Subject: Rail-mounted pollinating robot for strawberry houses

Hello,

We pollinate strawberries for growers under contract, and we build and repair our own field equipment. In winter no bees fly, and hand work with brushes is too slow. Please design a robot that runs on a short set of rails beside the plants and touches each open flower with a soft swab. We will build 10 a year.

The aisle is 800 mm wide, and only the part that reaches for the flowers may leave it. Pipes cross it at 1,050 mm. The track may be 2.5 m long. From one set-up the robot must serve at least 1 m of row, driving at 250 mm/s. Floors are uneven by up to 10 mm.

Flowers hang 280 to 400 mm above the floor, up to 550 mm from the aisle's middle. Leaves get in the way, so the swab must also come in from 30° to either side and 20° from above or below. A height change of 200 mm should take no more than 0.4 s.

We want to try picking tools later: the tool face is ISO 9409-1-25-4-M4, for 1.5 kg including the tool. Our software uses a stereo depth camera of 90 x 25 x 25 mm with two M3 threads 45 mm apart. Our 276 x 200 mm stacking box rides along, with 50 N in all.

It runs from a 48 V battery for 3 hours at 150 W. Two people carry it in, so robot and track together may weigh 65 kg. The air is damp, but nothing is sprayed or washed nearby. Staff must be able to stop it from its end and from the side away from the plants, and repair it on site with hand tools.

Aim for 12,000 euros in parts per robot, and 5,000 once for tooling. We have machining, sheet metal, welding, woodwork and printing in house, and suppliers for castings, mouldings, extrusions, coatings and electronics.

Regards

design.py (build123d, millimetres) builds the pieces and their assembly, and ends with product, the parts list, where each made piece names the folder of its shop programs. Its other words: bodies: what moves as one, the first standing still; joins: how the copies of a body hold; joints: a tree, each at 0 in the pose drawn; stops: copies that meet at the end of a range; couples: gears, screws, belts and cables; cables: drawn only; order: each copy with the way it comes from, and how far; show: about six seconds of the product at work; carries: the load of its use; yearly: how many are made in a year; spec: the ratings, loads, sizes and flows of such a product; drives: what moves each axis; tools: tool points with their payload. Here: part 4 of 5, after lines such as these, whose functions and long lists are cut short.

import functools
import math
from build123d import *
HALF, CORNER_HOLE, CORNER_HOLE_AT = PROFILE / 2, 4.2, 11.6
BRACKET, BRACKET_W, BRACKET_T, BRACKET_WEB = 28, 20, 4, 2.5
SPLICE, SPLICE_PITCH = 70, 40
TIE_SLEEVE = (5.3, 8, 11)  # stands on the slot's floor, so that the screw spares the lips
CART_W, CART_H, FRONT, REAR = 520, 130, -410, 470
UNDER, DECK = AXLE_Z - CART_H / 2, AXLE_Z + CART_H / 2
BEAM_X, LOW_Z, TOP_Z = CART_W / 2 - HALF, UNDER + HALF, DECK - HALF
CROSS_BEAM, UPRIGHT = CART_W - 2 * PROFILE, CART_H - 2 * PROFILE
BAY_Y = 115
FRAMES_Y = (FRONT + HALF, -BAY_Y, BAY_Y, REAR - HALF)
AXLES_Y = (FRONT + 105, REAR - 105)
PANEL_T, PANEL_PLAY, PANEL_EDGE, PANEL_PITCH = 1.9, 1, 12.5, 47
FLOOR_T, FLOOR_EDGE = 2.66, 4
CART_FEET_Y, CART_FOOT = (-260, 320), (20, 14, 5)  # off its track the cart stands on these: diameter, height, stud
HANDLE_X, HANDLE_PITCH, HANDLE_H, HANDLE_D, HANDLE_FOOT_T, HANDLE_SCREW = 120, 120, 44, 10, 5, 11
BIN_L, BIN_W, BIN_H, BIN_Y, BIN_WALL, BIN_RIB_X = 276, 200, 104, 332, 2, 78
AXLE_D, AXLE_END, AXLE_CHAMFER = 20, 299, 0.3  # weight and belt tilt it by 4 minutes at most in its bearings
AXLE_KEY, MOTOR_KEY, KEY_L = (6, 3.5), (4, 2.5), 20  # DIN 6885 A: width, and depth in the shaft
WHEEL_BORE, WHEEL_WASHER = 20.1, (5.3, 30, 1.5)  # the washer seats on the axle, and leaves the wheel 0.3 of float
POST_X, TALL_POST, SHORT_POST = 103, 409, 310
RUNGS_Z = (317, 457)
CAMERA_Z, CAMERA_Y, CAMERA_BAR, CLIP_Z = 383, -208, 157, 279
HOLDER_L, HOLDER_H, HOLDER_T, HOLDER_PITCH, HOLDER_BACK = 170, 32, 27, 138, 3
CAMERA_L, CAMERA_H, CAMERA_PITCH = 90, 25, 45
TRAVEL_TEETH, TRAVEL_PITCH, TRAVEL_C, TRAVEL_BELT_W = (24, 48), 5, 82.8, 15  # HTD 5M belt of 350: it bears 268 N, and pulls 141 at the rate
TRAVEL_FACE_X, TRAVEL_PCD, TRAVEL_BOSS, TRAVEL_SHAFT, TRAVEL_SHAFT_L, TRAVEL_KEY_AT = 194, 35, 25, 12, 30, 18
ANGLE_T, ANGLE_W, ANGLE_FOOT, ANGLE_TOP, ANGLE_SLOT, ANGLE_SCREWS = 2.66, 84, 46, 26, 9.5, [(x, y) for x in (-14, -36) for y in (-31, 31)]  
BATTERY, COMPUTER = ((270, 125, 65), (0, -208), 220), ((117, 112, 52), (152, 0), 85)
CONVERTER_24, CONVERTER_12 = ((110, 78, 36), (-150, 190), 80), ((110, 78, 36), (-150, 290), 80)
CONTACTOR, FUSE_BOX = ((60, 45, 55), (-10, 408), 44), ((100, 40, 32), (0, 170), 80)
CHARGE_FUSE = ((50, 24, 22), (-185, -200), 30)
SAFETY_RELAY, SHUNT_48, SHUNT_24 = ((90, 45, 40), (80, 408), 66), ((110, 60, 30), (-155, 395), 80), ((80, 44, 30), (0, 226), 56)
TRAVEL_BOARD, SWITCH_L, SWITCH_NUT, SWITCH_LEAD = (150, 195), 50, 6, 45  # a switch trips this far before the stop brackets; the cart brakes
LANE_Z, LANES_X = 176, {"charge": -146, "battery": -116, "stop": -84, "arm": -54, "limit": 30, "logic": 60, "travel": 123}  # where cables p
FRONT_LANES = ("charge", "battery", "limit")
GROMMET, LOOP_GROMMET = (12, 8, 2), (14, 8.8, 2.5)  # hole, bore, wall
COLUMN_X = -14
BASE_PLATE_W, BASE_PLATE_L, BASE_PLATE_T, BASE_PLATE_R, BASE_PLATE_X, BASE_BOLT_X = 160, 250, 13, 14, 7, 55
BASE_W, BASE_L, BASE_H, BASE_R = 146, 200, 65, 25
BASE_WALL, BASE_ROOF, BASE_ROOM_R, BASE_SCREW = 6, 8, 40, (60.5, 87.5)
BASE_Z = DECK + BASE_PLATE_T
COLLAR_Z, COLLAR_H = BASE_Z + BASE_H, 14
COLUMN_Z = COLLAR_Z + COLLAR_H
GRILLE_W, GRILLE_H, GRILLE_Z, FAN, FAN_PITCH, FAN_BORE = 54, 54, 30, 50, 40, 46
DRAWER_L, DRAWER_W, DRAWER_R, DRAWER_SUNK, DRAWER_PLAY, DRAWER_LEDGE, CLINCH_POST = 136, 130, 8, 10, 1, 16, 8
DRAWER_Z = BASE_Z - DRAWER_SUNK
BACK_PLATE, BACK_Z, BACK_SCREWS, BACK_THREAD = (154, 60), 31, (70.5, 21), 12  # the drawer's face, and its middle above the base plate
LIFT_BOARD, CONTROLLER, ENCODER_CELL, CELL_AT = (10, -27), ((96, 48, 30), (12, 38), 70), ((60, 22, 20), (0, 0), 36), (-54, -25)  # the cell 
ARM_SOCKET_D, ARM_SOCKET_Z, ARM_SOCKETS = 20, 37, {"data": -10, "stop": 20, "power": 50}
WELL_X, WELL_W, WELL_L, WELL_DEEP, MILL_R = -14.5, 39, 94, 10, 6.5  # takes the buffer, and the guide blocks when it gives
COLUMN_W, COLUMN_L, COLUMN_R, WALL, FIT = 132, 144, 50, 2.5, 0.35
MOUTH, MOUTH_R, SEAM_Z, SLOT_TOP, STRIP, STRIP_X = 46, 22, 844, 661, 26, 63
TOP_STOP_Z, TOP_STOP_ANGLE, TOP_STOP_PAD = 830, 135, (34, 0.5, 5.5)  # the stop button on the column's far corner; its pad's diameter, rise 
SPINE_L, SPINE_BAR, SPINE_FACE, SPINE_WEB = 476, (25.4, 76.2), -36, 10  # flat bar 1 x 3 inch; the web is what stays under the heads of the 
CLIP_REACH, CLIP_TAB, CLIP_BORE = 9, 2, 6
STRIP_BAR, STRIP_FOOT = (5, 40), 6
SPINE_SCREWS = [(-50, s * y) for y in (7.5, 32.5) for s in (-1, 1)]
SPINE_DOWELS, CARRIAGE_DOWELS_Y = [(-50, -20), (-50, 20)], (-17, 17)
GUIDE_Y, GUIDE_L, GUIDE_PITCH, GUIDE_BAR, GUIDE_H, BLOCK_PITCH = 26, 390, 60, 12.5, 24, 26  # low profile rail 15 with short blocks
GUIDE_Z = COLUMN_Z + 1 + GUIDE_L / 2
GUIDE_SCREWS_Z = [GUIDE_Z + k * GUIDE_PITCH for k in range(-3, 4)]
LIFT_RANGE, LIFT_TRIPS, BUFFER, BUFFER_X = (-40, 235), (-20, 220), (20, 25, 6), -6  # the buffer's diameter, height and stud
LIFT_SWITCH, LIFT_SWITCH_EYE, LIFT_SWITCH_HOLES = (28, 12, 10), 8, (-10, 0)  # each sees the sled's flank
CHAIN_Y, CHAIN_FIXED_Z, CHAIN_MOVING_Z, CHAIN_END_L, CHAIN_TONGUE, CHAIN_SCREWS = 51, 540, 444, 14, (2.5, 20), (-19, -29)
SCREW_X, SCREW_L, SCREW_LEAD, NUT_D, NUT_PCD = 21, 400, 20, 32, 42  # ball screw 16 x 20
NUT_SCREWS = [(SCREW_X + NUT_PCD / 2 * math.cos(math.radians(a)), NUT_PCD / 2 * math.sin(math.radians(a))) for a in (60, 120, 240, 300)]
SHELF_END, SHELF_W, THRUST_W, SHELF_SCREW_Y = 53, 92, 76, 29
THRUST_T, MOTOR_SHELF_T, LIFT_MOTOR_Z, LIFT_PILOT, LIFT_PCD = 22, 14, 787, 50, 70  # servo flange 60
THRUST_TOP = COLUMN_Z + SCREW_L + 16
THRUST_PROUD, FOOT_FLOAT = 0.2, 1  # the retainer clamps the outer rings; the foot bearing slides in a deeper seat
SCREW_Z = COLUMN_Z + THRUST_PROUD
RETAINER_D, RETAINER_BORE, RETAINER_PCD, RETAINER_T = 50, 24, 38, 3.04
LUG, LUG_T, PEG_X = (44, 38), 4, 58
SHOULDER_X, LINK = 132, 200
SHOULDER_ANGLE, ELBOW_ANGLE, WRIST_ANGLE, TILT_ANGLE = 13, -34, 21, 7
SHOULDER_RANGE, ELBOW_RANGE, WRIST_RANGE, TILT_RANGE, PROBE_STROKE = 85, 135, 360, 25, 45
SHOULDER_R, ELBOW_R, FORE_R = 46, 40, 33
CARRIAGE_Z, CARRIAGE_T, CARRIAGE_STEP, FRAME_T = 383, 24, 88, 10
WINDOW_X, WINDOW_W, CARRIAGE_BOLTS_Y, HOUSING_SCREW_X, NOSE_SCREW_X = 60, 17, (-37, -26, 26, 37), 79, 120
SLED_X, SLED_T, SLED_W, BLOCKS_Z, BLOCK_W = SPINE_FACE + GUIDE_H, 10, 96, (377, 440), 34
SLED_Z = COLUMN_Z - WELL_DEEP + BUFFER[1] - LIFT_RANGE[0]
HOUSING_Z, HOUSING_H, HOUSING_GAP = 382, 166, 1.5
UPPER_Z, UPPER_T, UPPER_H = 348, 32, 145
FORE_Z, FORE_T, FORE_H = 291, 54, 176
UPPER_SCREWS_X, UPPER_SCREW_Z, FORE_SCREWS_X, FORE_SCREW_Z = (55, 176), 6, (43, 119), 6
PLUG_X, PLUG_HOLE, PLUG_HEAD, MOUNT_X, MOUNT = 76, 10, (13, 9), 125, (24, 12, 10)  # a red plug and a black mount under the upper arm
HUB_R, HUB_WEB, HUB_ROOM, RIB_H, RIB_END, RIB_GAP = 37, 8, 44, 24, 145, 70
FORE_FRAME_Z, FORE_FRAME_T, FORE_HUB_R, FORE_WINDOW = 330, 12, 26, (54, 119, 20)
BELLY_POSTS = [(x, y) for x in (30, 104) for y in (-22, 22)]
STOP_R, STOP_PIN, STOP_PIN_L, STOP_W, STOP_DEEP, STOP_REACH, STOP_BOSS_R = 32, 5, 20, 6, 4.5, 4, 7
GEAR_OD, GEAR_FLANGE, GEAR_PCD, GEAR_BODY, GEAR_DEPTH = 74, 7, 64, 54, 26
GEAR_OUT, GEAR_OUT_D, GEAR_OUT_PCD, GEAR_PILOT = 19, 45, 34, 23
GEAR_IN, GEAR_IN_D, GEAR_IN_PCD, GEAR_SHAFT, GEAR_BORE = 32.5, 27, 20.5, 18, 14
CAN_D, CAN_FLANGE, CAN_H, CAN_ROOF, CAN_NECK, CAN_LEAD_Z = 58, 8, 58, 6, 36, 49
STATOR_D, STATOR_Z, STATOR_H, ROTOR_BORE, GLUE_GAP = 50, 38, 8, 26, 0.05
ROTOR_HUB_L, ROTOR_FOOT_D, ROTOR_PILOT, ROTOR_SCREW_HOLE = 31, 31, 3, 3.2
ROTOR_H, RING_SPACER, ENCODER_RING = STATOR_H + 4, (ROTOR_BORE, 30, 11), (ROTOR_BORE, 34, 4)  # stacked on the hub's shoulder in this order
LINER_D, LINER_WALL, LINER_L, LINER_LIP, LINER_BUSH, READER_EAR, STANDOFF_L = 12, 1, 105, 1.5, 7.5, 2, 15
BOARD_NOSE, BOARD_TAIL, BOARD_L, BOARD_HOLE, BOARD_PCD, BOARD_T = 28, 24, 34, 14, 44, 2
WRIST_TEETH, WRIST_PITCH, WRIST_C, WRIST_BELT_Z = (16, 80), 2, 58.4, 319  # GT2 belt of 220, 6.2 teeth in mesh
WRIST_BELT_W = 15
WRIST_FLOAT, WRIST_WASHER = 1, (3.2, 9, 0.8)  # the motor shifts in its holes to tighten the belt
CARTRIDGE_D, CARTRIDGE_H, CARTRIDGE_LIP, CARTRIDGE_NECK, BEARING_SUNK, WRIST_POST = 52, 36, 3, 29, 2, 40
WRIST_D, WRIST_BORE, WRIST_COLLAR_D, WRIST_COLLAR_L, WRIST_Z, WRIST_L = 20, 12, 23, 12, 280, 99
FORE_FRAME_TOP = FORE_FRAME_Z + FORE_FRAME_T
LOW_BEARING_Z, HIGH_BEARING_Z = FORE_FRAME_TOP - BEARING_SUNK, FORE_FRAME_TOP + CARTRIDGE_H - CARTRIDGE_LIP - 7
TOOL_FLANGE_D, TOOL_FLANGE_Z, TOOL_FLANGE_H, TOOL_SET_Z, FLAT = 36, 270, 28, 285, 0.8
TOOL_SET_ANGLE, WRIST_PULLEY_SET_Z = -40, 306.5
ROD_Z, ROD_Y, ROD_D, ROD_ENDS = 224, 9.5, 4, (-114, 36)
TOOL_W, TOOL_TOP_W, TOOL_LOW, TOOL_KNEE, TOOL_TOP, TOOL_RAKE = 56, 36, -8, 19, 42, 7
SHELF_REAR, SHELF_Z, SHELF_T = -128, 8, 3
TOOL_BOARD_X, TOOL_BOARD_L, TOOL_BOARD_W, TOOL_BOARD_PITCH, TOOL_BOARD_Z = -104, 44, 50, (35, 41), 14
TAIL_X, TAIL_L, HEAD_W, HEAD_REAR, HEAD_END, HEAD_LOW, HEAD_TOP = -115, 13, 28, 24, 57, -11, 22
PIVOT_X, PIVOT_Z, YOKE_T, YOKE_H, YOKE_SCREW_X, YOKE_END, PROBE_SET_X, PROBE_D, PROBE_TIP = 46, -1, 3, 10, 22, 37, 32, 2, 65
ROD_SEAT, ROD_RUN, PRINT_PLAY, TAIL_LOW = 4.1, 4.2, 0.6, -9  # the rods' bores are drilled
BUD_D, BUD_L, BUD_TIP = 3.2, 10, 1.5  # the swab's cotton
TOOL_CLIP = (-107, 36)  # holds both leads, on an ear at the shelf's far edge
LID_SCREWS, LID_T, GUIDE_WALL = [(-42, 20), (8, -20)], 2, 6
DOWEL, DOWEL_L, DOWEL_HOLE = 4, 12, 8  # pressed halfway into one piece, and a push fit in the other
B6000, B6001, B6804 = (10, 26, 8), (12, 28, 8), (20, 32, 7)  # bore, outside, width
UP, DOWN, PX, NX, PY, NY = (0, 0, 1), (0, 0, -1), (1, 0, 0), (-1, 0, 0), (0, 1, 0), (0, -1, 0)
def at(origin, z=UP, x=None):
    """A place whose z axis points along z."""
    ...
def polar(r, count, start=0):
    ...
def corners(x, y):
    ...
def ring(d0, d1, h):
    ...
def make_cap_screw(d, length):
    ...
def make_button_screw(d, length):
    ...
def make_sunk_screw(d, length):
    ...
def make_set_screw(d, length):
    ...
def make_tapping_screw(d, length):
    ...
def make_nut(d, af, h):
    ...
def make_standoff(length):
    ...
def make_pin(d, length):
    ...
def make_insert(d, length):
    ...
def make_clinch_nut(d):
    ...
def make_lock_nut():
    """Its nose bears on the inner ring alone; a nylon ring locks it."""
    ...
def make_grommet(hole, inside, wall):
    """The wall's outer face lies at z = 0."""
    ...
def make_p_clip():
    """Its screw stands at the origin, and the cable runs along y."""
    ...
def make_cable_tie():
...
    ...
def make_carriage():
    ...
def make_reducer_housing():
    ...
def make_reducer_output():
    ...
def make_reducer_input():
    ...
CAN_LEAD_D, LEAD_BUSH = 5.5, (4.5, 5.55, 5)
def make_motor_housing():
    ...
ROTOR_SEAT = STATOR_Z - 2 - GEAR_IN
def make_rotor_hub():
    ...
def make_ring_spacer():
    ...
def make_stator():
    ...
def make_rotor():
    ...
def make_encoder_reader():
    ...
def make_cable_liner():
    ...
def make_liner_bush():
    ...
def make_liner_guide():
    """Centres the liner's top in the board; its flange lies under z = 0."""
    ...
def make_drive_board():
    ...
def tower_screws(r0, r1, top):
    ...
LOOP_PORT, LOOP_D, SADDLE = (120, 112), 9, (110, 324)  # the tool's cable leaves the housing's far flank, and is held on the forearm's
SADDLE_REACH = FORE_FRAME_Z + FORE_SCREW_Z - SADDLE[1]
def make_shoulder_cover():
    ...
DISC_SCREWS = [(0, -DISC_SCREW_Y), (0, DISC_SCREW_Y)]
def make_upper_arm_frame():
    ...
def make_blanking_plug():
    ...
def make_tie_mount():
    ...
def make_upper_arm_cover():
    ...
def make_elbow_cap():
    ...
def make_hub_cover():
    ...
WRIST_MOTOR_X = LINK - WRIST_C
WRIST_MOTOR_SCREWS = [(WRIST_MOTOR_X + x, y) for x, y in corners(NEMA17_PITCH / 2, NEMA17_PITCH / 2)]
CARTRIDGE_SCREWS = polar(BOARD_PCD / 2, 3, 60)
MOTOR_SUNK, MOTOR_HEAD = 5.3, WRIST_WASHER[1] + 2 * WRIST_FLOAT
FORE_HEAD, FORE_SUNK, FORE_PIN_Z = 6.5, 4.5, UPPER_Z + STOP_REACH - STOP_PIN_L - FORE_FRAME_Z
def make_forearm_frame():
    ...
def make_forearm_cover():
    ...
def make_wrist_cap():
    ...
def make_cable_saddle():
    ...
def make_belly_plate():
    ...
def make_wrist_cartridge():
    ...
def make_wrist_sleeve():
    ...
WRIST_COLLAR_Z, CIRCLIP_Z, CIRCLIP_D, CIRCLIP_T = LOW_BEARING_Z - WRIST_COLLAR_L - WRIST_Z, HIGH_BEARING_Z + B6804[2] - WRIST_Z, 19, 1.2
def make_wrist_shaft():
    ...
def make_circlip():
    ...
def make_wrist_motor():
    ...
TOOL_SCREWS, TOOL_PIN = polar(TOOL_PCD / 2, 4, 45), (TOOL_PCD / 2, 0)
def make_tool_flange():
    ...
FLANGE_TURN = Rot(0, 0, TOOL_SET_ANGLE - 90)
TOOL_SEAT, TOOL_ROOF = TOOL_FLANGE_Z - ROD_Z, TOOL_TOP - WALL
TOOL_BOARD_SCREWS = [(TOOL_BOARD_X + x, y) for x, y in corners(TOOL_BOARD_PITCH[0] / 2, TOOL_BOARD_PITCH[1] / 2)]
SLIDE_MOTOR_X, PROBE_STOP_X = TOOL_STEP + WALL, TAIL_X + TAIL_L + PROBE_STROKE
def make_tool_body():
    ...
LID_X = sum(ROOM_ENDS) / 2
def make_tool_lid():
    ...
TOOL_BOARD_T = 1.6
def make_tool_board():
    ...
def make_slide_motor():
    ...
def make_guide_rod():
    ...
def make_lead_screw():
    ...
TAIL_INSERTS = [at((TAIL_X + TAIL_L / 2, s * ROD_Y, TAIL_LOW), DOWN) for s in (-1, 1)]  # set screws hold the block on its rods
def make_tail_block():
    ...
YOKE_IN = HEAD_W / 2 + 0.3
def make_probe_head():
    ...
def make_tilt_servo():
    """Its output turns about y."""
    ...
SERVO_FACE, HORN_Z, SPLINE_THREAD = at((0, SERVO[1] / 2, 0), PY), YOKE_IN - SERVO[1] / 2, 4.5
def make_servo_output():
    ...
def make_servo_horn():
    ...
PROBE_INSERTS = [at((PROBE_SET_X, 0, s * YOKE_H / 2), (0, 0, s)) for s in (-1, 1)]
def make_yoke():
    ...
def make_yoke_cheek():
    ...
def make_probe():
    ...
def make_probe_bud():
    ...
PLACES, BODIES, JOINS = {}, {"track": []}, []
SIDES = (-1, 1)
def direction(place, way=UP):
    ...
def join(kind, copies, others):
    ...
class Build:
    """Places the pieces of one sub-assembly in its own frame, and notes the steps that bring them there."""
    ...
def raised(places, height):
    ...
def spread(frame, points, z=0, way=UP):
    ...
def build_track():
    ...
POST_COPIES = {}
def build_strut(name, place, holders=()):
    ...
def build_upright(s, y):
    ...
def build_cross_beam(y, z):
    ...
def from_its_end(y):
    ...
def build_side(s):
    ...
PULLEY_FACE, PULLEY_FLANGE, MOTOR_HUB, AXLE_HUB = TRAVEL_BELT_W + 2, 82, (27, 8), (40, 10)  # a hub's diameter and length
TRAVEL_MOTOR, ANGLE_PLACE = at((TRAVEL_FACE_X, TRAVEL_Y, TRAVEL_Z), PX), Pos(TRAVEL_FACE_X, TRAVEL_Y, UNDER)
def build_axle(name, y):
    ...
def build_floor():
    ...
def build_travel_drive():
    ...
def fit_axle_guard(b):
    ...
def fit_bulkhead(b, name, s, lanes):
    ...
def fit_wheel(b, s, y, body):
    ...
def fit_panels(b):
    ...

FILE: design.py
def fit_posts(b):
    rungs = [at((-POST_X, HALF - BAY_Y, z), PY) for z in RUNGS_Z]
    for rung in rungs:
        b.fit(build_strut("Rung", rung), UP, SHORT_POST)
    front = -BAY_Y - HALF
    join("clamp", b.put("Cable clip", at((POST_X, front, CLIP_Z), NY, UP), way=UP, travel=TALL_POST), POST_COPIES[POST_X, -BAY_Y])
    bar = build_strut("Camera bar", at((POST_X, front, CAMERA_Z), NY))
    b.fit(bar, UP, TALL_POST)
    b.caps(bar.copies, at((POST_X, front - CAMERA_BAR, CAMERA_Z), NY))
    for (x, y), post in POST_COPIES.items():
        b.caps(post, Pos(x, y, DECK + (TALL_POST if x > 0 else SHORT_POST)))
        b.brackets(at((x + math.copysign(HALF, x), y, DECK), UP, (math.copysign(1, x), 0, 0)))
    b.brackets(at((POST_X, front, CAMERA_Z - HALF), DOWN, NY), at((-POST_X, HALF - BAY_Y, RUNGS_Z[0] + HALF), UP, PY), at((-POST_X, HALF - BAY_Y, RUNGS_Z[1] - HALF), DOWN, PY))
    camera = Build("camera", "cart", CAMERA)
    camera.put("Camera holder", Location())
    camera.unit([("Camera", Pos(0, 0, HOLDER_BACK), None), ("Camera face", Pos(0, 0, HOLDER_BACK + CAMERA_H - 1), None)])
    camera.put("Sunk screw M3x6", *[at((s * CAMERA_PITCH / 2, 0, 0), DOWN) for s in SIDES])
    seats = [CAMERA * Pos(s * HOLDER_PITCH / 2, 0) for s in SIDES]
    b.hammer_nuts(*seats)
    b.fit(camera, PX)
    b.put("Button screw M5x12", *raised(seats, BRACKET_T))


CAMERA = at((POST_X + HALF, CAMERA_Y, CAMERA_Z), PX)


def build_cart():
    b, sides = Build("cart", "cart"), [build_side(s) for s in SIDES]
    b.fit(sides[0])
    for y in (-BAY_Y, BAY_Y):
        for z in (LOW_Z, TOP_Z):
            b.fit(build_cross_beam(y, z), *from_its_end(y))
    b.fit(sides[1], PY, REAR - FRONT)
    for name, y, end in zip(("Front axle", "Rear axle"), AXLES_Y, FRAMES_Y[::3]):
        b.fit(build_axle(name, y), *from_its_end(y))
        for s in SIDES:
            b.fit(build_upright(s, end), *from_its_end(end))
        for z in (LOW_Z, TOP_Z):
            b.fit(build_cross_beam(end, z), *from_its_end(end))
    for s, side in zip(SIDES, sides):
        for y, way in ((FRONT, NY), (REAR, PY)):
            b.caps(side.beams, *[at((s * BEAM_X, y, z), way) for z in (LOW_Z, TOP_Z)])
    seats = [at((x, y, UNDER), DOWN, PY) for x, y in FLOOR_SCREWS]
    feet = [at((x, y, UNDER), DOWN, PY) for x, y in CART_FEET]
    b.hammer_nuts(*seats, *feet)
    b.fit(build_floor(), DOWN, 120)
    b.put("Button screw M5x10", *raised(seats, FLOOR_T))
    b.put("Cart foot", *raised(feet, FLOOR_T))
    b.fit(build_travel_drive(), [(-27, 0, 0), (0, 0, 150)])
    b.put("Button screw M4x8", *spread(ANGLE_PLACE, ANGLE_SCREWS, ANGLE_T), travel=150)  # the motor is pushed along its slots until the belt is tight, and all four are locked
    fit_axle_guard(b)
    fit_bulkhead(b, "Bulkhead", 1, LANES_X)
    fit_bulkhead(b, "Front bulkhead", -1, FRONT_LANES)
    fit_panels(b)
    for body, y in zip(("front axle", "rear axle"), AXLES_Y):
        for s in SIDES:
            fit_wheel(b, s, y, body)
    for k, name in enumerate(("Front deck", "Mid deck", "Rear deck")):
        place = Pos((CROSS_BEAM - DECK_WIDTHS[k]) / 2, bay_middle(k), DECK - PANEL_T)
        b.put(name, place, travel=450)
        b.put("Button screw M4x8", *spread(place, deck_screws(k), PANEL_T))
    for s in SIDES:
        handle = Pos(s * HANDLE_X, FRAMES_Y[0], DECK)
        seats = [handle * Pos(k * (HANDLE_PITCH / 2 + HANDLE_SCREW), 0) for k in SIDES]
        b.hammer_nuts(*seats)
        b.put("Handle", handle)
        b.put("Sunk screw M5x12", *raised(seats, HANDLE_FOOT_T))
    fit_posts(b)
    return b


# ---- Arm: each link's frame keeps z = 0 on the floor
COLUMN = Pos(COLUMN_X, 0, 0)
SHOULDER = COLUMN * Pos(SHOULDER_X, 0)
UPPER = SHOULDER * Rot(0, 0, SHOULDER_ANGLE)
ELBOW = UPPER * Pos(LINK, 0)
FORE = ELBOW * Rot(0, 0, ELBOW_ANGLE)
WRIST = FORE * Pos(LINK, 0)
TOOL = WRIST * Rot(0, 0, WRIST_ANGLE) * Pos(0, 0, ROD_Z)
YOKE = TOOL * Pos(PIVOT_X, 0, PIVOT_Z) * Rot(0, -TILT_ANGLE, 0)
SHOULDER_SEAT, ELBOW_SEAT = CARRIAGE_Z + FRAME_T + GEAR_FLANGE, UPPER_Z + FRAME_T + GEAR_FLANGE


def fit_joint_drive(b, joint, seat, link):
    """Reducer, frameless motor, encoder and drive board, stacked on the joint's axis."""
    rotor, hanging = joint.lower() + " rotor", seat * Rot(180, 0, 0)
    turned_by = seat * Rot(0, 0, SHOULDER_ANGLE if joint == "Shoulder" else ELBOW_ANGLE) * Rot(180, 0, 0)
    b.unit([(joint + " reducer", hanging, None), (joint + " reducer output", turned_by, link), (joint + " reducer input", hanging, rotor)], UP, 80)
    stack = Build(rotor, rotor, b.frame * seat * Pos(0, 0, GEAR_IN))  # glued up on the bench, before the hub's screws stand in the way
    hub = stack.put("Rotor hub", Location())
    for name, z in (("Motor rotor", ROTOR_SEAT), ("Ring spacer", ROTOR_SEAT + ROTOR_H), ("Encoder ring", ROTOR_SEAT + ROTOR_H + RING_SPACER[2])):
        join("glue", stack.put(name, Pos(0, 0, z)), hub)
    b.fit(stack)
    b.put("Cap screw M3x35", *spread(seat, polar(GEAR_IN_PCD / 2, 6), GEAR_IN + ROTOR_HUB_L), body=rotor)
    can = Build(joint.lower() + " stator", b.body, b.frame * seat)
    housing = can.put("Motor housing", Location())
    join("press", can.put("Lead bush", at((LEAD_BUSH[2] - CAN_D / 2, 0, CAN_LEAD_Z), NX)), housing)
    join("glue", can.put("Motor stator", Pos(0, 0, STATOR_Z), way=DOWN), housing)
    b.fit(can, UP, 80)
    b.put("Cap screw M3x20", *spread(seat, polar(GEAR_PCD / 2, 8), CAN_FLANGE), travel=80)
    b.put("Encoder reader", seat * Pos(0, 0, CAN_H))
    b.board(seat * Pos(0, 0, CAN_H + READER_EAR), guide=True)


def hang_link(b, link, frame, seat):
    """Screws a link under its reducer's output, and lines the bore."""
    b.fit(link, DOWN)
    web = seat - GEAR_OUT - HUB_WEB
    b.put("Cap screw M3x12", *spread(frame, polar(GEAR_OUT_PCD / 2, 8), web, DOWN), body=link.body)
    liner = b.put("Cable liner", frame * Pos(0, 0, web + LINER_LIP), travel=LINER_L + 20, body=link.body)
    join("glue", liner, link.copies)
    join("press", b.put("Liner bush", frame * at((0, 0, web), DOWN), frame * Pos(0, 0, web + LINER_LIP + LINER_L), body=link.body), liner)


def build_trough(name, side):
    b = Build(name.lower(), "cart", COLUMN * Pos(0, 0, COLUMN_Z))
    sheet = b.put(name, Location())
    join("press", b.put("Clinch nut M3", *TROUGH_NUTS[side], travel=10), sheet)
    if side > 0:
        b.put("Chain end", CHAIN_FIXED, way=PX)
        b.put("Sunk screw M3x8", *chain_screws(CHAIN_FIXED))
    else:
        for switch, place in zip(("Lift home switch", "Lift limit switch"), LIFT_SWITCHES):
            b.put(switch, place)
        b.put("Cap screw M3x12", *raised(LIFT_SWITCH_SCREWS, LIFT_SWITCH[2] - 4))
    b.ties(sheet, *TROUGH_TIES[side])
    return b


def build_base():
    b = Build("base", "cart", COLUMN)
    housing = b.put("Base housing", Pos(0, 0, BASE_Z))
    wall = at((0, -BASE_L / 2, BASE_Z + GRILLE_Z), NY)
    b.put("Fan", wall * Pos(0, 0, -BASE_WALL - 10), way=DOWN, travel=80)
    b.put("Grille", wall * Pos(0, 0, -PANEL_T))
    b.put("Button screw M4x16", *spread(wall, FAN_SCREWS))
    b.put("Buffer", Pos(BUFFER_X, 0, COLUMN_Z - WELL_DEEP))
    b.dowels(housing, *spread(Location(), SPINE_DOWELS, COLUMN_Z))
    b.put("Collar", Pos(0, 0, COLLAR_Z))
    b.put("Sunk screw M3x8", *collar_screws(COLLAR_Z + COLLAR_H / 2))
    b.put("Spine", Pos(0, 0, COLUMN_Z))
    b.put("Cap screw M6x35", *spread(Location(), SPINE_SCREWS, COLLAR_Z - BASE_ROOF, DOWN), travel=100)
    for name, side in (("Chain trough", 1), ("Lead trough", -1)):
        b.fit(build_trough(name, side), (0, side, 0))
        b.put("Button screw M4x8", *[Pos(0, 0, COLUMN_Z) * seat for seat in raised(trough_screws(side), PANEL_T)])
    b.put("Base plate", Pos(0, 0, DECK), way=DOWN)
    b.put("Cap screw M5x16", *spread(Location(), corners(*BASE_SCREW), DECK + BASE_SUNK, DOWN))
    return b


CELL, DRAWER_TOP = Pos(*CELL_AT) * Rot(0, 0, 90), DRAWER_Z + PANEL_T


def fit_back_plate(b):
    """The drawer is wired on the bench. The column's leads are plugged in while it stands drawn out, and fold into loops as it is pushed home."""
    housing, drawer = Pos(0, 0, BASE_Z), Build("drawer", "cart", COLUMN)
    sheet = drawer.put("Back plate", housing)
    join("press", drawer.put("Clinch standoff M3x8", *spread(Location(), LIFT_BOARD_SCREWS, DRAWER_Z), way=DOWN), sheet)
    for name, seat in ARM_SOCKET_SEATS.items():
        drawer.put("Arm power socket" if name == "power" else "Arm signal socket", housing * seat, way=PX)
        drawer.put("Arm socket nut", housing * seat)
    drawer.put("Arm controller", Pos(*CONTROLLER[1], DRAWER_TOP))
    drawer.put("Encoder cell", CELL * Pos(0, 0, DRAWER_TOP), way=NY, travel=80)
    drawer.put("Button screw M4x8", *spread(Location(), BASE_UNIT_SCREWS, DRAWER_Z, DOWN))
    drawer.put("Heavy drive board", Pos(*LIFT_BOARD, DRAWER_Z + CLINCH_POST))
    drawer.put("Cap screw M3x6", *spread(Location(), LIFT_BOARD_SCREWS, DRAWER_Z + CLINCH_POST + BOARD_T))
    b.fit(drawer, NX, DRAWER_L + 10)
    b.put("Button screw M4x8", *spread(COLUMN * housing * BASE_BACK, corners(*BACK_SCREWS), PANEL_T))


def fit_lift(b):
    rails = [at((SPINE_FACE, s * GUIDE_Y, GUIDE_Z), PX, UP) for s in SIDES]
    b.put("Guide rail", *rails, way=UP, travel=SPINE_L)
    b.put("Cap screw M4x16", *[rail * Pos(z - GUIDE_Z, 0, GUIDE_BAR - 5.3) for rail in rails for z in GUIDE_SCREWS_Z], travel=130)
    b.put("Guide block", *[rail * Pos(z - GUIDE_Z, 0) for rail in rails for z in BLOCKS_Z], way=UP, travel=SPINE_L, body="carriage")
    sled, carriage = at((SLED_X, 0, SLED_Z), PX), Build("carriage", "carriage", COLUMN)
    block = carriage.put("Carriage", Pos(0, 0, CARRIAGE_Z))
    carriage.dowels(block, *[Pos(0, 0, CARRIAGE_Z) * mouth for mouth in CARRIAGE_DOWELS])
    join("glue", carriage.put("Stop pad", *stop_pads(SHOULDER_X, SHOULDER_RANGE, CARRIAGE_Z), way=DOWN), block)
    carriage.put("Chain angle", CHAIN_ANGLE_AT, way=UP)
    carriage.put("Cap screw M3x12", *[CHAIN_ANGLE_AT * seat for seat in CHAIN_ANGLE_SCREWS])
    moving_end = Pos(CHAIN_MOVING_X, CHAIN_Y, CHAIN_MOVING_Z)
    carriage.put("Chain end", moving_end, way=PX)
    carriage.put("Sunk screw M3x8", *chain_screws(moving_end))
    carriage.put("Sled", sled, way=NX)
    carriage.put("Cap screw M5x16", *spread(sled, [(y, BOLTS_Z - SLED_Z) for y in CARRIAGE_BOLTS_Y], SLED_SUNK[5], DOWN))
    b.fit(carriage, PX, 100)
    b.put("Cap screw M4x10", *spread(sled, [(y, z - SLED_Z) for y, z in SLED_HOLES], SLED_T - SLED_SUNK[4]), body="carriage")
    nut_z = CARRIAGE_Z + CARRIAGE_T
    spindle = Build("ball screw", "cart", COLUMN)
    screw, _ = spindle.unit([("Ball screw", Pos(SCREW_X, 0, SCREW_Z), "lift screw"), ("Ball nut", Pos(SCREW_X, 0, nut_z), "carriage")])
    _, inner = spindle.bearing("Foot bearing", Pos(SCREW_X, 0, SCREW_Z - B6000[2]), "lift screw", DOWN)
    join("press", [inner], [screw])
    b.fit(spindle, UP, SPINE_L + 20)
    b.put("Cap screw M4x20", *spread(Location(), NUT_SCREWS, nut_z + 10), body="carriage")
    thrust = Build("thrust bracket", "cart", COLUMN)
    thrust.put("Thrust bracket", Pos(0, 0, THRUST_TOP))
    thrust.put("Buffer", at((BUFFER_X, 0, THRUST_TOP - THRUST_T), DOWN))
    b.fit(thrust, UP, 120)
    b.put("Cap screw M6x25", *[at((SPINE_FACE - SPINE_WEB, s * SHELF_SCREW_Y, SHELF_SCREWS_Z[0]), NX) for s in SIDES])
    rings_top = THRUST_TOP + THRUST_PROUD
    for k in (2, 1):
        b.bearing("Thrust bearing", Pos(SCREW_X, 0, rings_top - k * B6001[2]), "lift screw", UP)
    b.put("Bearing retainer", Pos(SCREW_X, 0, rings_top))
    b.put("Cap screw M4x10", *spread(Location(), RETAINER_SCREWS, rings_top + RETAINER_T))
    b.put("Lock nut", Pos(SCREW_X, 0, rings_top), body="lift screw")
    coupling = b.put("Coupling", Pos(SCREW_X, 0, SCREW_Z + SCREW_L + 26), body="lift screw")
    b.put("Motor bracket", Pos(0, 0, LIFT_MOTOR_Z))
    b.put("Cap screw M6x25", *[at((SPINE_FACE - SPINE_WEB, s * SHELF_SCREW_Y, SHELF_SCREWS_Z[1]), NX) for s in SIDES])
    motor = Pos(SCREW_X, 0, LIFT_MOTOR_Z)
    _, shaft = b.unit([("Lift motor", motor, None), ("Lift motor shaft", motor, "lift screw")])
    join("clamp", coupling * 2, [screw, shaft])
    b.put("Cap screw M5x16", *spread(Location(), LIFT_MOTOR_SCREWS, LIFT_MOTOR_Z + 7), travel=120)
    front = Build("column front", "cart", COLUMN)
    strip = front.put("Column front", Pos(0, 0, COLUMN_Z))
    join("glue", front.put("Strip bar", Pos(STRIP_X - 3 - STRIP_BAR[0] / 2, 0, COLUMN_Z + STRIP_FOOT + 1), way=NX), strip)  # with an elastic glue
    b.fit(front, UP, 600)
    b.put("Cap screw M3x12", *spread(Location(), LUGS, LIFT_MOTOR_Z + LUG_T), travel=120)
    cover = Build("column cover", "cart", COLUMN * Pos(0, 0, COLUMN_Z))
    cover.put("Column cover", Location())
    cover.put("Stop button", TOP_STOP, travel=80)
    cover.put("Stop button ring", TOP_STOP * at((0, 0, -TOP_STOP_PAD[2]), DOWN), travel=50)
    b.fit(cover, UP, 600)
    b.put("Sunk screw M3x12", *[Pos(0, 0, COLUMN_Z) * seat for seat in COVER_SCREWS])
    b.put("Column cap", Pos(0, 0, COLUMN_Z), travel=100)
    b.put("Tapping screw 2.9x9.5", *[Pos(0, 0, COLUMN_Z) * seat for seat in CAP_SCREWS])


WRIST_FACE, WRIST_HUBS = WRIST_BELT_W + 1, ((13, 6), (32, 7))


def build_forearm():
    b = Build("forearm", "forearm", FORE)
    b.copies = b.put("Forearm frame", Pos(0, 0, FORE_FRAME_Z))
    join("press", b.put("Stop pin", Pos(STOP_R, 0, FORE_FRAME_Z + FORE_PIN_Z)), b.copies)
    turning = Rot(0, 0, WRIST_ANGLE) * FLANGE_TURN
    spindle = Build("wrist spindle", "forearm", WRIST)
    shaft = spindle.put("Wrist shaft", turning * Pos(0, 0, WRIST_Z), body="tool")
    low = spindle.bearing("Wrist bearing", Pos(0, 0, LOW_BEARING_Z), "tool", UP)
    spindle.put("Wrist sleeve", Pos(0, 0, LOW_BEARING_Z + B6804[2]))
    high = spindle.bearing("Wrist bearing", Pos(0, 0, HIGH_BEARING_Z), "tool", UP)
    join("snap", spindle.put("Circlip", Pos(0, 0, WRIST_Z + CIRCLIP_Z), body="tool"), shaft)
    join("press", [low[1], high[1]], shaft)
    spindle.put("Wrist cartridge", Pos(0, 0, FORE_FRAME_TOP))
    b.fit(spindle, UP, 100)
    motor = Pos(WRIST_MOTOR_X, 0, FORE_FRAME_TOP)
    drive, small = Build("wrist motor", "forearm", FORE), Pos(WRIST_MOTOR_X, 0, WRIST_BELT_Z)
    drive.unit([("Wrist motor", motor, None), ("Wrist motor shaft", motor * Rot(0, 180, 0), "wrist rotor")])
    pulley = small * Rot(0, 180, 0)  # its hub lies toward the motor
    drive.put("Wrist motor pulley", pulley, way=DOWN, body="wrist rotor")
    drive.put("Set screw M3x4", pulley * at((0, 2 + 4, -WRIST_FACE / 2 - 1 - WRIST_HUBS[0][1] / 2), PY), body="wrist rotor")
    b.fit(drive, UP, 80)
    seats = spread(Location(), WRIST_MOTOR_SCREWS, FORE_FRAME_Z + MOTOR_SUNK, DOWN)
    b.put("Motor washer", *seats, travel=80)
    b.put("Cap screw M3x12", *raised(seats, WRIST_WASHER[2]), *spread(Pos(LINK, 0), CARTRIDGE_SCREWS, FORE_FRAME_Z + FORE_SUNK, DOWN), travel=80)
    large = Pos(LINK, 0, WRIST_BELT_Z) * turning
    b.put("Wrist pulley", large, way=DOWN, travel=80, body="tool")
    b.put("Set screw M4x6", large * at((0, WRIST_D / 2 - FLAT + 6, WRIST_PULLEY_SET_Z - WRIST_BELT_Z), PY), body="tool")
    b.belt("Wrist belt", small)
    b.board(Pos(LINK, 0, FORE_FRAME_TOP + CARTRIDGE_H), WRIST_POST)
    b.put("Forearm cover", Pos(0, 0, FORE_Z), travel=FORE_H)
    b.put("Sunk screw M3x8", *side_screws(FORE_R, FORE_R, FORE_SCREWS_X, FORE_FRAME_Z + FORE_SCREW_Z))
    saddle = at((SADDLE[0], FORE_R, SADDLE[1]), PY)
    b.put("Cable saddle", saddle)
    b.put("Cap screw M3x12", saddle * Pos(0, -SADDLE_REACH, 1.5))
    return b


def fit_cap(b, name, place, screws, body):
    """A tower is shut once the bus has come through the joint before it, and is plugged in."""
    b.put(name, place, body=body)
    b.put("Tapping screw 2.9x9.5", *[place * seat for seat in screws], body=body)


def build_upper_arm():
    b = Build("upper arm", "upper arm", UPPER)
    b.copies = b.put("Upper arm frame", Pos(0, 0, UPPER_Z))
    join("press", b.put("Stop pin", Pos(STOP_R, 0, CARRIAGE_Z + STOP_REACH - STOP_PIN_L)), b.copies)
    join("glue", b.put("Stop pad", *stop_pads(LINK, ELBOW_RANGE, UPPER_Z), way=DOWN), b.copies)
    join("press", b.put("Blanking plug", at((PLUG_X, 0, UPPER_Z), DOWN)), b.copies)
    b.put("Tie mount", at((MOUNT_X, 0, UPPER_Z), DOWN))
    b.put("Cap screw M3x8", at((MOUNT_X, 0, UPPER_Z - WALL), DOWN))
    fit_joint_drive(b, "Elbow", Pos(LINK, 0, ELBOW_SEAT), "forearm")
    fore = Pos(LINK, 0) * Rot(0, 0, ELBOW_ANGLE)
    hang_link(b, build_forearm(), fore, ELBOW_SEAT)
    fit_cap(b, "Wrist cap", fore * Pos(0, 0, FORE_Z), tower_screws(FORE_R, FORE_R, FORE_H), "forearm")
    b.put("Belly plate", fore * Pos(0, 0, FORE_Z), way=DOWN, body="forearm")
    b.put("Cap screw M3x8", *spread(fore, BELLY_POSTS, FORE_FRAME_Z - WALL, DOWN), body="forearm")
    b.put("Upper arm cover", Pos(0, 0, UPPER_Z), travel=UPPER_H)
    b.put("Sunk screw M3x8", *side_screws(SHOULDER_R, ELBOW_R, UPPER_SCREWS_X, UPPER_Z + UPPER_SCREW_Z))
    return b


def build_arm():
    b = build_base()
    fit_lift(b)
    b.body = "carriage"
    fit_joint_drive(b, "Shoulder", Pos(SHOULDER_X, 0, SHOULDER_SEAT), "upper arm")
    upper = Pos(SHOULDER_X, 0) * Rot(0, 0, SHOULDER_ANGLE)
    hang_link(b, build_upper_arm(), upper, SHOULDER_SEAT)
    fit_cap(b, "Elbow cap", upper * Pos(0, 0, UPPER_Z), tower_screws(SHOULDER_R, ELBOW_R, UPPER_H), "upper arm")
    b.put("Hub cover", upper * Pos(0, 0, UPPER_Z), way=DOWN, body="upper arm")
    b.put("Cap screw M3x8", *spread(upper, DISC_SCREWS, UPPER_Z - WALL, DOWN), body="upper arm")
    cover = b.put("Shoulder cover", Pos(0, 0, HOUSING_Z), travel=600)
    b.put("Sunk screw M3x8", *housing_screws(CARRIAGE_Z))
    join("snap", b.put("Loop grommet", at((LOOP_PORT[0], SHOULDER_R, HOUSING_Z + LOOP_PORT[1]), PY)), cover)
    return b


# ---- Tool
def build_head():
    b = Build("head", "head", TOOL)
    head = b.put("Probe head", Location())
    join("glue", b.put("Guide rod", *[at((0, s * ROD_Y, 0), PX) for s in SIDES], way=NX), head)
    yoke = Pos(PIVOT_X, 0, PIVOT_Z) * Rot(0, -TILT_ANGLE, 0)
    servo, _ = b.unit([("Tilt servo", Pos(PIVOT_X, 0, PIVOT_Z), None), ("Tilt servo output", yoke * SERVO_FACE, "yoke")], PX)
    join("glue", [servo], head)
    b.body = "yoke"
    b.put("Servo horn", yoke * SERVO_FACE)
    arm = b.put("Yoke", yoke, way=PY)
    b.put("Cap screw M2x6", yoke * SERVO_FACE * Pos(0, 0, HORN_Z + YOKE_T))
    join("press", b.put("Insert M2", *[yoke * seat for seat in PROBE_INSERTS]), arm)
    b.put("Yoke cheek", yoke, way=NY)
    b.put("Tapping screw 2.2x9.5", yoke * at((YOKE_SCREW_X, -YOKE_IN - YOKE_T, 0), NY))
    b.unit([("Probe", yoke * at((YOKE_SCREW_X + 4, 0, 0), PX), None), ("Probe bud", yoke * at((PROBE_TIP - BUD_L, 0, 0), PX), None)], tuple(direction(yoke, PX)))
    b.put("Cap screw M2x5", *[yoke * at((PROBE_SET_X, 0, s * (PROBE_D / 2 + 5)), (0, 0, s)) for s in SIDES])
    return b

def build_tool():
    b = Build("tool", "tool", TOOL)
    b.dowels(b.put("Tool body", Location()), FLANGE_TURN * Pos(*TOOL_PIN, TOOL_SEAT))
    b.put("Tool flange", FLANGE_TURN * Pos(0, 0, TOOL_SEAT))
    b.put("Cap screw M4x12", *spread(FLANGE_TURN, TOOL_SCREWS, TOOL_ROOF, DOWN))
    motor = at((SLIDE_MOTOR_X, 0, 0), NX)
    b.unit([("Slide motor", motor, None), ("Slide motor screw", motor, "probe screw")], DOWN)
    b.put("Cap screw M1.6x4", *spread(motor, [(-4.5, 0), (4.5, 0)], WALL), travel=90)
    b.fit(build_head(), PX, 170)
    tail = Build("tail", "head", TOOL)
    block = tail.put("Tail block", Location())
    join("press", tail.put("Insert M4", at((TAIL_X + TAIL_L, 0, 0), PX)) + tail.put("Insert M3", *TAIL_INSERTS), block)
    b.fit(tail, NX)
    b.put("Set screw M3x6", *raised(TAIL_INSERTS, TAIL_LOW + ROD_D / 2 + 6), body="head")
    b.put("Tool lid", Pos(LID_X, 0, TOOL_LOW), way=DOWN)
    b.put("Tapping screw 2.2x6.5", *spread(Location(), LID_SCREWS, TOOL_LOW, DOWN))
    b.put("Tool board", Pos(TOOL_BOARD_X, 0, TOOL_BOARD_Z))
    b.put("Tapping screw 2.2x6.5", *spread(Location(), TOOL_BOARD_SCREWS, TOOL_BOARD_Z + TOOL_BOARD_T))
    clip = Pos(*TOOL_CLIP, SHELF_Z + SHELF_T)
    b.put("P-clip", clip)
    b.put("Tapping screw 2.9x9.5", clip * Pos(0, 0, CLIP_TAB))
    return b


def build_robot():
    b = build_track()
    b.body = "cart"
    b.fit(build_cart(), UP, 150)
    seats = spread(COLUMN, BASE_BOLTS, DECK)
    b.hammer_nuts(*seats, d=6)
    b.fit(build_arm(), UP, 450)
    b.put("Cap screw M6x20", *raised(seats, BASE_PLATE_T))
    fit_back_plate(b)
    b.fit(build_tool(), DOWN, 25)
    b.put("Set screw M5x8", TOOL * FLANGE_TURN * at((0, WRIST_D / 2 - FLAT + 8, TOOL_SET_Z - ROD_Z), PY), body="tool")
    join("rests", b.put("Bin", Pos(0, BIN_Y, DECK)), ["Rear deck-1"])
    return b


ORDER = build_robot().steps


def copies(name, piece):
    return [place * piece for place in PLACES[name]]


if __name__ == "__main__":
    assembly = Compound(children=[
        *copies("Tie", make_tie()),  # Tie
        *copies("Front rail", make_front_rail()),  # Front rail
        *copies("Splice bar", make_slide_nut(SPLICE, 6, [-SPLICE_PITCH / 2, SPLICE_PITCH / 2])),  # Splice bar
        *copies("Rear rail", make_rear_rail()),  # Rear rail
        *copies("End cap", make_end_cap()),  # End cap
        *copies("Foot plate", make_foot_plate()),  # Foot plate
        *copies("Levelling foot", make_foot()),  # Levelling foot
        *copies("Tie sleeve", ring(*TIE_SLEEVE)),  # Tie sleeve
        *copies("Corner bracket", make_corner_bracket()),  # Corner bracket
        *copies("Flag", make_flag()),  # Flag
        *copies("Low beam", make_low_beam()),  # Low beam
        *copies("Upright", make_upright()),  # Upright
        *copies("Panel holder", make_panel_holder()),  # Panel holder
        *copies("Top beam", make_top_beam()),  # Top beam
        *copies("Cross beam", make_cross_beam()),  # Cross beam
        *copies("Post beam", make_post_beam()),  # Post beam
        *copies("Short post", make_short_post()),  # Short post
        *copies("Tall post", make_tall_post()),  # Tall post
        *copies("Front axle", make_front_axle()),  # Front axle
        *copies("Bearing block", make_bearing_block()),  # Bearing block
        *copies("Axle bearing outer ring", make_outer_ring(B6804)),  # Axle bearing outer ring
        *copies("Axle bearing inner ring", make_inner_ring(B6804)),  # Axle bearing inner ring
        *copies("Rear axle", make_rear_axle()),  # Rear axle
        *copies("Axle pulley", make_pulley(TRAVEL_TEETH[1], TRAVEL_PITCH, AXLE_D, PULLEY_FACE, *AXLE_HUB, PULLEY_FLANGE, 4, AXLE_KEY)),  # Axle pulley
        *copies("Travel belt", make_belt(TRAVEL_TEETH, TRAVEL_PITCH, TRAVEL_C, TRAVEL_BELT_W)),  # Travel belt
        *copies("Floor", make_floor()),  # Floor
        *copies("Battery", make_unit(BATTERY)),  # Battery
        *copies("Computer", make_unit(COMPUTER, 9)),  # Computer
        *copies("Converter 24 V", make_unit(CONVERTER_24, 6)),  # Converter 24 V
        *copies("Converter 12 V", make_unit(CONVERTER_12, 6)),  # Converter 12 V
        *copies("Contactor", make_unit(CONTACTOR)),  # Contactor
        *copies("Fuse box", make_unit(FUSE_BOX)),  # Fuse box
        *copies("Charge fuse", make_unit(CHARGE_FUSE)),  # Charge fuse
        *copies("Safety relay", make_unit(SAFETY_RELAY)),  # Safety relay
        *copies("Brake shunt 48 V", make_unit(SHUNT_48, 5)),  # Brake shunt 48 V
        *copies("Brake shunt 24 V", make_unit(SHUNT_24, 4)),  # Brake shunt 24 V
        *copies("Heavy drive board", make_heavy_drive_board()),  # Heavy drive board
        *copies("Drive board", make_drive_board()),  # Drive board
        *copies("Travel home switch", make_proximity_switch(12, SWITCH_L)),  # Travel home switch
        *copies("Travel limit switch", make_proximity_switch(12, SWITCH_L)),  # Travel limit switch
        *copies("Cart foot", make_buffer(*CART_FOOT)),  # Cart foot
        *copies("Motor angle", make_motor_angle()),  # Motor angle
        *copies("Travel motor", make_travel_motor()),  # Travel motor
        *copies("Travel motor shaft", make_travel_motor_shaft()),  # Travel motor shaft
        *copies("Motor pulley", make_pulley(TRAVEL_TEETH[0], TRAVEL_PITCH, TRAVEL_SHAFT, PULLEY_FACE, *MOTOR_HUB, 0, 4, MOTOR_KEY)),  # Motor pulley
        *copies("Axle guard", make_axle_guard()),  # Axle guard
        *copies("Cable tie", make_cable_tie()),  # Cable tie
        *copies("Bulkhead", make_bulkhead()),  # Bulkhead
        *copies("Front bulkhead", make_front_bulkhead()),  # Front bulkhead
        *copies("Grommet", make_grommet(*GROMMET)),  # Grommet
        *copies("Front side panel", make_front_side_panel()),  # Front side panel
        *copies("Mid side panel", make_mid_side_panel()),  # Mid side panel
        *copies("Rear side panel", make_rear_side_panel()),  # Rear side panel
        *copies("Front panel", make_front_panel()),  # Front panel
        *copies("Rear panel", make_rear_panel()),  # Rear panel
        *copies("Stop button", make_stop_button()),  # Stop button
        *copies("Stop button ring", ring(22, 29, 6)),  # Stop button ring
        *copies("Reset button", make_panel_device((16, 12), (18, 2), (15, 18))),  # Reset button
        *copies("Main switch", make_main_switch()),  # Main switch
        *copies("Charging socket", make_panel_socket(16)),  # Charging socket
        *copies("Socket nut", make_nut(16, 19, 3)),  # Socket nut
        *copies("Wheel spacer", make_wheel_spacer()),  # Wheel spacer
        *copies("Wheel", make_wheel()),  # Wheel
        *copies("Tyre", make_tyre()),  # Tyre
        *copies("Wheel rim", make_wheel_rim()),  # Wheel rim
        *copies("Wheel washer", ring(*WHEEL_WASHER)),  # Wheel washer
        *copies("Hood", make_hood()),  # Hood
        *copies("Berry plate", make_berry_plate()),  # Berry plate
        *copies("Front deck", make_front_deck()),  # Front deck
        *copies("Mid deck", make_mid_deck()),  # Mid deck
        *copies("Rear deck", make_rear_deck()),  # Rear deck
        *copies("Handle", make_handle()),  # Handle
        *copies("Rung", make_rung()),  # Rung
        *copies("Cable clip", make_cable_clip()),  # Cable clip
        *copies("Camera bar", make_camera_bar()),  # Camera bar
        *copies("Camera holder", make_camera_holder()),  # Camera holder
        *copies("Camera", make_camera()),  # Camera
        *copies("Camera face", make_camera_face()),  # Camera face
        *copies("Base housing", make_base_housing()),  # Base housing
        *copies("Fan", make_fan()),  # Fan
        *copies("Grille", make_grille()),  # Grille
        *copies("Back plate", make_back_plate()),  # Back plate
        *copies("Arm power socket", make_panel_socket(ARM_SOCKET_D)),  # Arm power socket
        *copies("Arm signal socket", make_panel_socket(ARM_SOCKET_D)),  # Arm signal socket
        *copies("Arm socket nut", make_nut(ARM_SOCKET_D, 24, 3)),  # Arm socket nut
        *copies("Lift home switch", make_lift_switch()),  # Lift home switch
        *copies("Lift limit switch", make_lift_switch()),  # Lift limit switch
        *copies("Buffer", make_buffer(*BUFFER)),  # Buffer
        *copies("Foot bearing outer ring", make_outer_ring(B6000)),  # Foot bearing outer ring
        *copies("Foot bearing inner ring", make_inner_ring(B6000)),  # Foot bearing inner ring
        *copies("Collar", make_collar()),  # Collar
        *copies("Spine", make_spine()),  # Spine
        *copies("Chain trough", make_chain_trough()),  # Chain trough
        *copies("Lead trough", make_lead_trough()),  # Lead trough
        *copies("Chain end", make_chain_end()),  # Chain end
        *copies("Chain angle", make_chain_angle()),  # Chain angle
        *copies("P-clip", make_p_clip()),  # P-clip
        *copies("Base plate", make_base_plate()),  # Base plate
        *copies("Arm controller", make_unit(CONTROLLER, 5)),  # Arm controller
        *copies("Encoder cell", make_unit(ENCODER_CELL)),  # Encoder cell
        *copies("Guide rail", make_guide_rail()),  # Guide rail
        *copies("Guide block", make_guide_block()),  # Guide block
        *copies("Carriage", make_carriage()),  # Carriage
        *copies("Sled", make_sled()),  # Sled
        *copies("Ball screw", make_ball_screw()),  # Ball screw
        *copies("Ball nut", make_ball_nut()),  # Ball nut
        *copies("Thrust bracket", make_thrust_bracket()),  # Thrust bracket
        *copies("Thrust bearing outer ring", make_outer_ring(B6001)),  # Thrust bearing outer ring
        *copies("Thrust bearing inner ring", make_inner_ring(B6001)),  # Thrust bearing inner ring
        *copies("Bearing retainer", make_bearing_retainer()),  # Bearing retainer
        *copies("Lock nut", make_lock_nut()),  # Lock nut
        *copies("Coupling", make_coupling()),  # Coupling
        *copies("Motor bracket", make_motor_bracket()),  # Motor bracket
        *copies("Lift motor", make_lift_motor()),  # Lift motor
        *copies("Lift motor shaft", make_lift_motor_shaft()),  # Lift motor shaft
        *copies("Column front", make_column_front()),  # Column front
        *copies("Strip bar", make_strip_bar()),  # Strip bar
        *copies("Column cover", make_column_cover()),  # Column cover
        *copies("Column cap", make_column_cap()),  # Column cap
        *copies("Shoulder reducer", make_reducer_housing()),  # Shoulder reducer
        *copies("Shoulder reducer output", make_reducer_output()),  # Shoulder reducer output
        *copies("Shoulder reducer input", make_reducer_input()),  # Shoulder reducer input
        *copies("Rotor hub", make_rotor_hub()),  # Rotor hub
        *copies("Motor rotor", make_rotor()),  # Motor rotor
        *copies("Ring spacer", make_ring_spacer()),  # Ring spacer
        *copies("Motor housing", make_motor_housing()),  # Motor housing
        *copies("Lead bush", ring(*LEAD_BUSH)),  # Lead bush
        *copies("Motor stator", make_stator()),  # Motor stator
        *copies("Encoder ring", ring(*ENCODER_RING)),  # Encoder ring
        *copies("Encoder reader", make_encoder_reader()),  # Encoder reader
        *copies("Upper arm frame", make_upper_arm_frame()),  # Upper arm frame
        *copies("Stop pin", make_pin(STOP_PIN, STOP_PIN_L)),  # Stop pin
        *copies("Stop pad", make_stop_pad()),  # Stop pad
        *copies("Blanking plug", make_blanking_plug()),  # Blanking plug
        *copies("Tie mount", make_tie_mount()),  # Tie mount
        *copies("Elbow reducer", make_reducer_housing()),  # Elbow reducer
        *copies("Elbow reducer output", make_reducer_output()),  # Elbow reducer output
        *copies("Elbow reducer input", make_reducer_input()),  # Elbow reducer input
        *copies("Forearm frame", make_forearm_frame()),  # Forearm frame
        *copies("Wrist shaft", make_wrist_shaft()),  # Wrist shaft
        *copies("Wrist bearing outer ring", make_outer_ring(B6804)),  # Wrist bearing outer ring
        *copies("Wrist bearing inner ring", make_inner_ring(B6804)),  # Wrist bearing inner ring
        *copies("Wrist sleeve", make_wrist_sleeve()),  # Wrist sleeve
        *copies("Circlip", make_circlip()),  # Circlip
        *copies("Wrist cartridge", make_wrist_cartridge()),  # Wrist cartridge
        *copies("Wrist motor", make_wrist_motor()),  # Wrist motor
        *copies("Wrist motor shaft", make_d_shaft(5, 4.5, -9.8, 30, 24)),  # Wrist motor shaft
        *copies("Motor washer", ring(*WRIST_WASHER)),  # Motor washer
        *copies("Wrist motor pulley", make_pulley(WRIST_TEETH[0], WRIST_PITCH, 5, WRIST_FACE, *WRIST_HUBS[0], 13, 3)),  # Wrist motor pulley
        *copies("Wrist pulley", make_pulley(WRIST_TEETH[1], WRIST_PITCH, WRIST_D, WRIST_FACE, *WRIST_HUBS[1], 54, 4)),  # Wrist pulley
        *copies("Wrist belt", make_belt(WRIST_TEETH, WRIST_PITCH, WRIST_C, WRIST_BELT_W)),  # Wrist belt
        *copies("Forearm cover", make_forearm_cover()),  # Forearm cover
        *copies("Wrist cap", make_wrist_cap()),  # Wrist cap
        *copies("Cable saddle", make_cable_saddle()),  # Cable saddle
        *copies("Cable liner", make_cable_liner()),  # Cable liner
        *copies("Liner bush", make_liner_bush()),  # Liner bush
        *copies("Liner guide", make_liner_guide()),  # Liner guide
        *copies("Belly plate", make_belly_plate()),  # Belly plate
        *copies("Upper arm cover", make_upper_arm_cover()),  # Upper arm cover
        *copies("Elbow cap", make_elbow_cap()),  # Elbow cap
        *copies("Hub cover", make_hub_cover()),  # Hub cover
        *copies("Shoulder cover", make_shoulder_cover()),  # Shoulder cover
        *copies("Loop grommet", make_grommet(*LOOP_GROMMET)),  # Loop grommet
        *copies("Tool body", make_tool_body()),  # Tool body
        *copies("Tool flange", make_tool_flange()),  # Tool flange
        *copies("Slide motor", make_slide_motor()),  # Slide motor
        *copies("Slide motor screw", make_lead_screw()),  # Slide motor screw
        *copies("Probe head", make_probe_head()),  # Probe head
        *copies("Guide rod", make_guide_rod()),  # Guide rod
        *copies("Tilt servo", make_tilt_servo()),  # Tilt servo
        *copies("Tilt servo output", make_servo_output()),  # Tilt servo output
        *copies("Servo horn", make_servo_horn()),  # Servo horn
        *copies("Yoke", make_yoke()),  # Yoke
        *copies("Yoke cheek", make_yoke_cheek()),  # Yoke cheek
        *copies("Probe", make_probe()),  # Probe
        *copies("Probe bud", make_probe_bud()),  # Probe bud
        *copies("Tail block", make_tail_block()),  # Tail block
        *copies("Tool lid", make_tool_lid()),  # Tool lid
        *copies("Tool board", make_tool_board()),  # Tool board
        *copies("Bin", make_bin()),  # Bin
        *copies("Button screw M4x8", make_button_screw(4, 8)),  # Button screw M4x8
        *copies("Button screw M4x16", make_button_screw(4, 16)),  # Button screw M4x16
        *copies("Button screw M5x10", make_button_screw(5, 10)),  # Button screw M5x10
        *copies("Button screw M5x12", make_button_screw(5, 12)),  # Button screw M5x12
        *copies("Button screw M5x16", make_button_screw(5, 16)),  # Button screw M5x16
        *copies("Button screw M8x12", make_button_screw(8, 12)),  # Button screw M8x12
        *copies("Button screw M8x16", make_button_screw(8, 16)),  # Button screw M8x16
        *copies("Cap screw M1.6x4", make_cap_screw(1.6, 4)),  # Cap screw M1.6x4
        *copies("Cap screw M2x5", make_cap_screw(2, 5)),  # Cap screw M2x5
        *copies("Cap screw M2x6", make_cap_screw(2, 6)),  # Cap screw M2x6
        *copies("Cap screw M3x6", make_cap_screw(3, 6)),  # Cap screw M3x6
        *copies("Cap screw M3x8", make_cap_screw(3, 8)),  # Cap screw M3x8
        *copies("Cap screw M3x12", make_cap_screw(3, 12)),  # Cap screw M3x12
        *copies("Cap screw M3x20", make_cap_screw(3, 20)),  # Cap screw M3x20
        *copies("Cap screw M3x35", make_cap_screw(3, 35)),  # Cap screw M3x35
        *copies("Cap screw M4x10", make_cap_screw(4, 10)),  # Cap screw M4x10
        *copies("Cap screw M4x12", make_cap_screw(4, 12)),  # Cap screw M4x12
        *copies("Cap screw M4x16", make_cap_screw(4, 16)),  # Cap screw M4x16
        *copies("Cap screw M4x20", make_cap_screw(4, 20)),  # Cap screw M4x20
        *copies("Cap screw M4x25", make_cap_screw(4, 25)),  # Cap screw M4x25
        *copies("Cap screw M5x16", make_cap_screw(5, 16)),  # Cap screw M5x16
        *copies("Cap screw M5x40", make_cap_screw(5, 40)),  # Cap screw M5x40
        *copies("Cap screw M6x20", make_cap_screw(6, 20)),  # Cap screw M6x20
        *copies("Cap screw M6x25", make_cap_screw(6, 25)),  # Cap screw M6x25
        *copies("Cap screw M6x35", make_cap_screw(6, 35)),  # Cap screw M6x35
        *copies("Clinch nut M3", make_clinch_nut(3)),  # Clinch nut M3
        *copies("Clinch nut M4", make_clinch_nut(4)),  # Clinch nut M4
        *copies("Clinch standoff M3x8", make_clinch_standoff()),  # Clinch standoff M3x8
        *copies("Dowel 4x12", make_pin(DOWEL, DOWEL_L)),  # Dowel 4x12
        *copies("Hammer nut M5", make_hammer_nut(5)),  # Hammer nut M5
        *copies("Hammer nut M6", make_hammer_nut(6)),  # Hammer nut M6
        *copies("Insert M2", make_insert(2, 3)),  # Insert M2
        *copies("Insert M3", make_insert(3, 4)),  # Insert M3
        *copies("Insert M4", make_insert(4, 6)),  # Insert M4
        *copies("Key 4x4x20", make_key(MOTOR_KEY)),  # Key 4x4x20
        *copies("Key 6x6x20", make_key(AXLE_KEY)),  # Key 6x6x20
        *copies("Nut M8", make_nut(8, 13, 6.8)),  # Nut M8
        *copies("Nut M12x1", make_nut(12, 18, SWITCH_NUT)),  # Nut M12x1
        *copies("Set screw M3x4", make_set_screw(3, 4)),  # Set screw M3x4
        *copies("Set screw M3x6", make_set_screw(3, 6)),  # Set screw M3x6
        *copies("Set screw M4x6", make_set_screw(4, 6)),  # Set screw M4x6
        *copies("Set screw M5x8", make_set_screw(5, 8)),  # Set screw M5x8
        *copies("Set screw M6x8", make_set_screw(6, 8)),  # Set screw M6x8
        *copies("Slot nut M8", make_slide_nut(20, 8, [0])),  # Slot nut M8
        *copies("Standoff M3x15", make_standoff(15)),  # Standoff M3x15
        *copies("Standoff M3x40", make_standoff(40)),  # Standoff M3x40
        *copies("Sunk screw M3x6", make_sunk_screw(3, 6)),  # Sunk screw M3x6
        *copies("Sunk screw M3x8", make_sunk_screw(3, 8)),  # Sunk screw M3x8
        *copies("Sunk screw M3x12", make_sunk_screw(3, 12)),  # Sunk screw M3x12
        *copies("Sunk screw M5x12", make_sunk_screw(5, 12)),  # Sunk screw M5x12
        *copies("Tapping screw 2.2x6.5", make_tapping_screw(2.2, 6.5)),  # Tapping screw 2.2x6.5
        *copies("Tapping screw 2.2x9.5", make_tapping_screw(2.2, 9.5)),  # Tapping screw 2.2x9.5
        *copies("Tapping screw 2.9x9.5", make_tapping_screw(2.9, 9.5)),  # Tapping screw 2.9x9.5
    ])


# ================================================================ Pieces
BLACK, SATIN, WHITE, IVORY, GREY = "black anodised", "#1d1f22 paint", "#f4f4f7 plastic", "#f6f5ef plastic", "#46484e plastic"
EXTRUDED, SHEET, BILLET = "aluminium 6063-T6", "aluminium 5052-H32", "aluminium 6061-T6"
MADE = [  # material, finish, pieces
    (EXTRUDED, "anodised aluminium", ["Front rail", "Rear rail", "Tie"]),
    (EXTRUDED, BLACK, ["Low beam", "Top beam", "Cross beam", "Post beam", "Upright", "Tall post", "Short post", "Rung", "Camera bar"]),
    (EXTRUDED, "aluminium", ["Strip bar", "Chain angle", "Cable liner"]),
    (SHEET, SATIN, ["Front panel", "Rear panel", "Bulkhead", "Front bulkhead", "Front side panel", "Mid side panel", "Rear side panel", "Front deck", "Mid deck", "Rear deck", "Grille", "Back plate"]),
    (SHEET, "aluminium", ["Floor", "Flag", "Foot plate", "Axle guard", "Chain trough", "Lead trough"]),
    (BILLET, BLACK, ["Base plate", "Base housing", "Tool flange"]),
    (BILLET, "aluminium", ["Bearing block", "Wheel spacer", "Spine", "Thrust bracket", "Motor bracket", "Sled", "Carriage", "Upper arm frame", "Forearm frame", "Motor housing", "Rotor hub", "Ring spacer", "Wrist cartridge", "Wrist sleeve"]),
    ("mild steel S235", "zinc steel", ["Motor angle", "Bearing retainer"]),
    ("steel C45", "steel", ["Front axle", "Rear axle", "Wrist shaft"]),
    ("stainless steel 304", "stainless steel", ["Guide rod"]),
    ("acetal (POM)", "#dfe2e4 plastic", ["Wheel", "Wheel rim"]),
    ("rubber NR", "black rubber", ["Tyre"]),
    ("acrylic", "#f4500f plastic", ["Berry plate"]),
    ("PA12", "#86d42c plastic", ["Hood"]),
    ("PA12", WHITE, ["Collar", "Column cover", "Shoulder cover", "Upper arm cover", "Elbow cap", "Forearm cover", "Wrist cap", "Belly plate"]),
    ("PA12", GREY, ["Column front", "Column cap"]),
    ("PA12", "#2a2a2c plastic", ["Camera holder", "Hub cover"]),
    ("PA12", IVORY, ["Tool body", "Tool lid", "Tail block", "Probe head", "Yoke", "Yoke cheek"]),
    ("FR4", "green", ["Drive board", "Heavy drive board", "Tool board"]),
]
PIECES = {name: {"folder": name.lower().replace(" ", "_"), "material": material, "finish": finish} for material, finish, names in MADE for name in names}


def bought(name, sold_as, material, finish, grams, *threads):
    PIECES[name] = {"bought": sold_as, "material": material, "finish": finish, "grams": grams, "threads": [each for thread in threads for each in thread]}
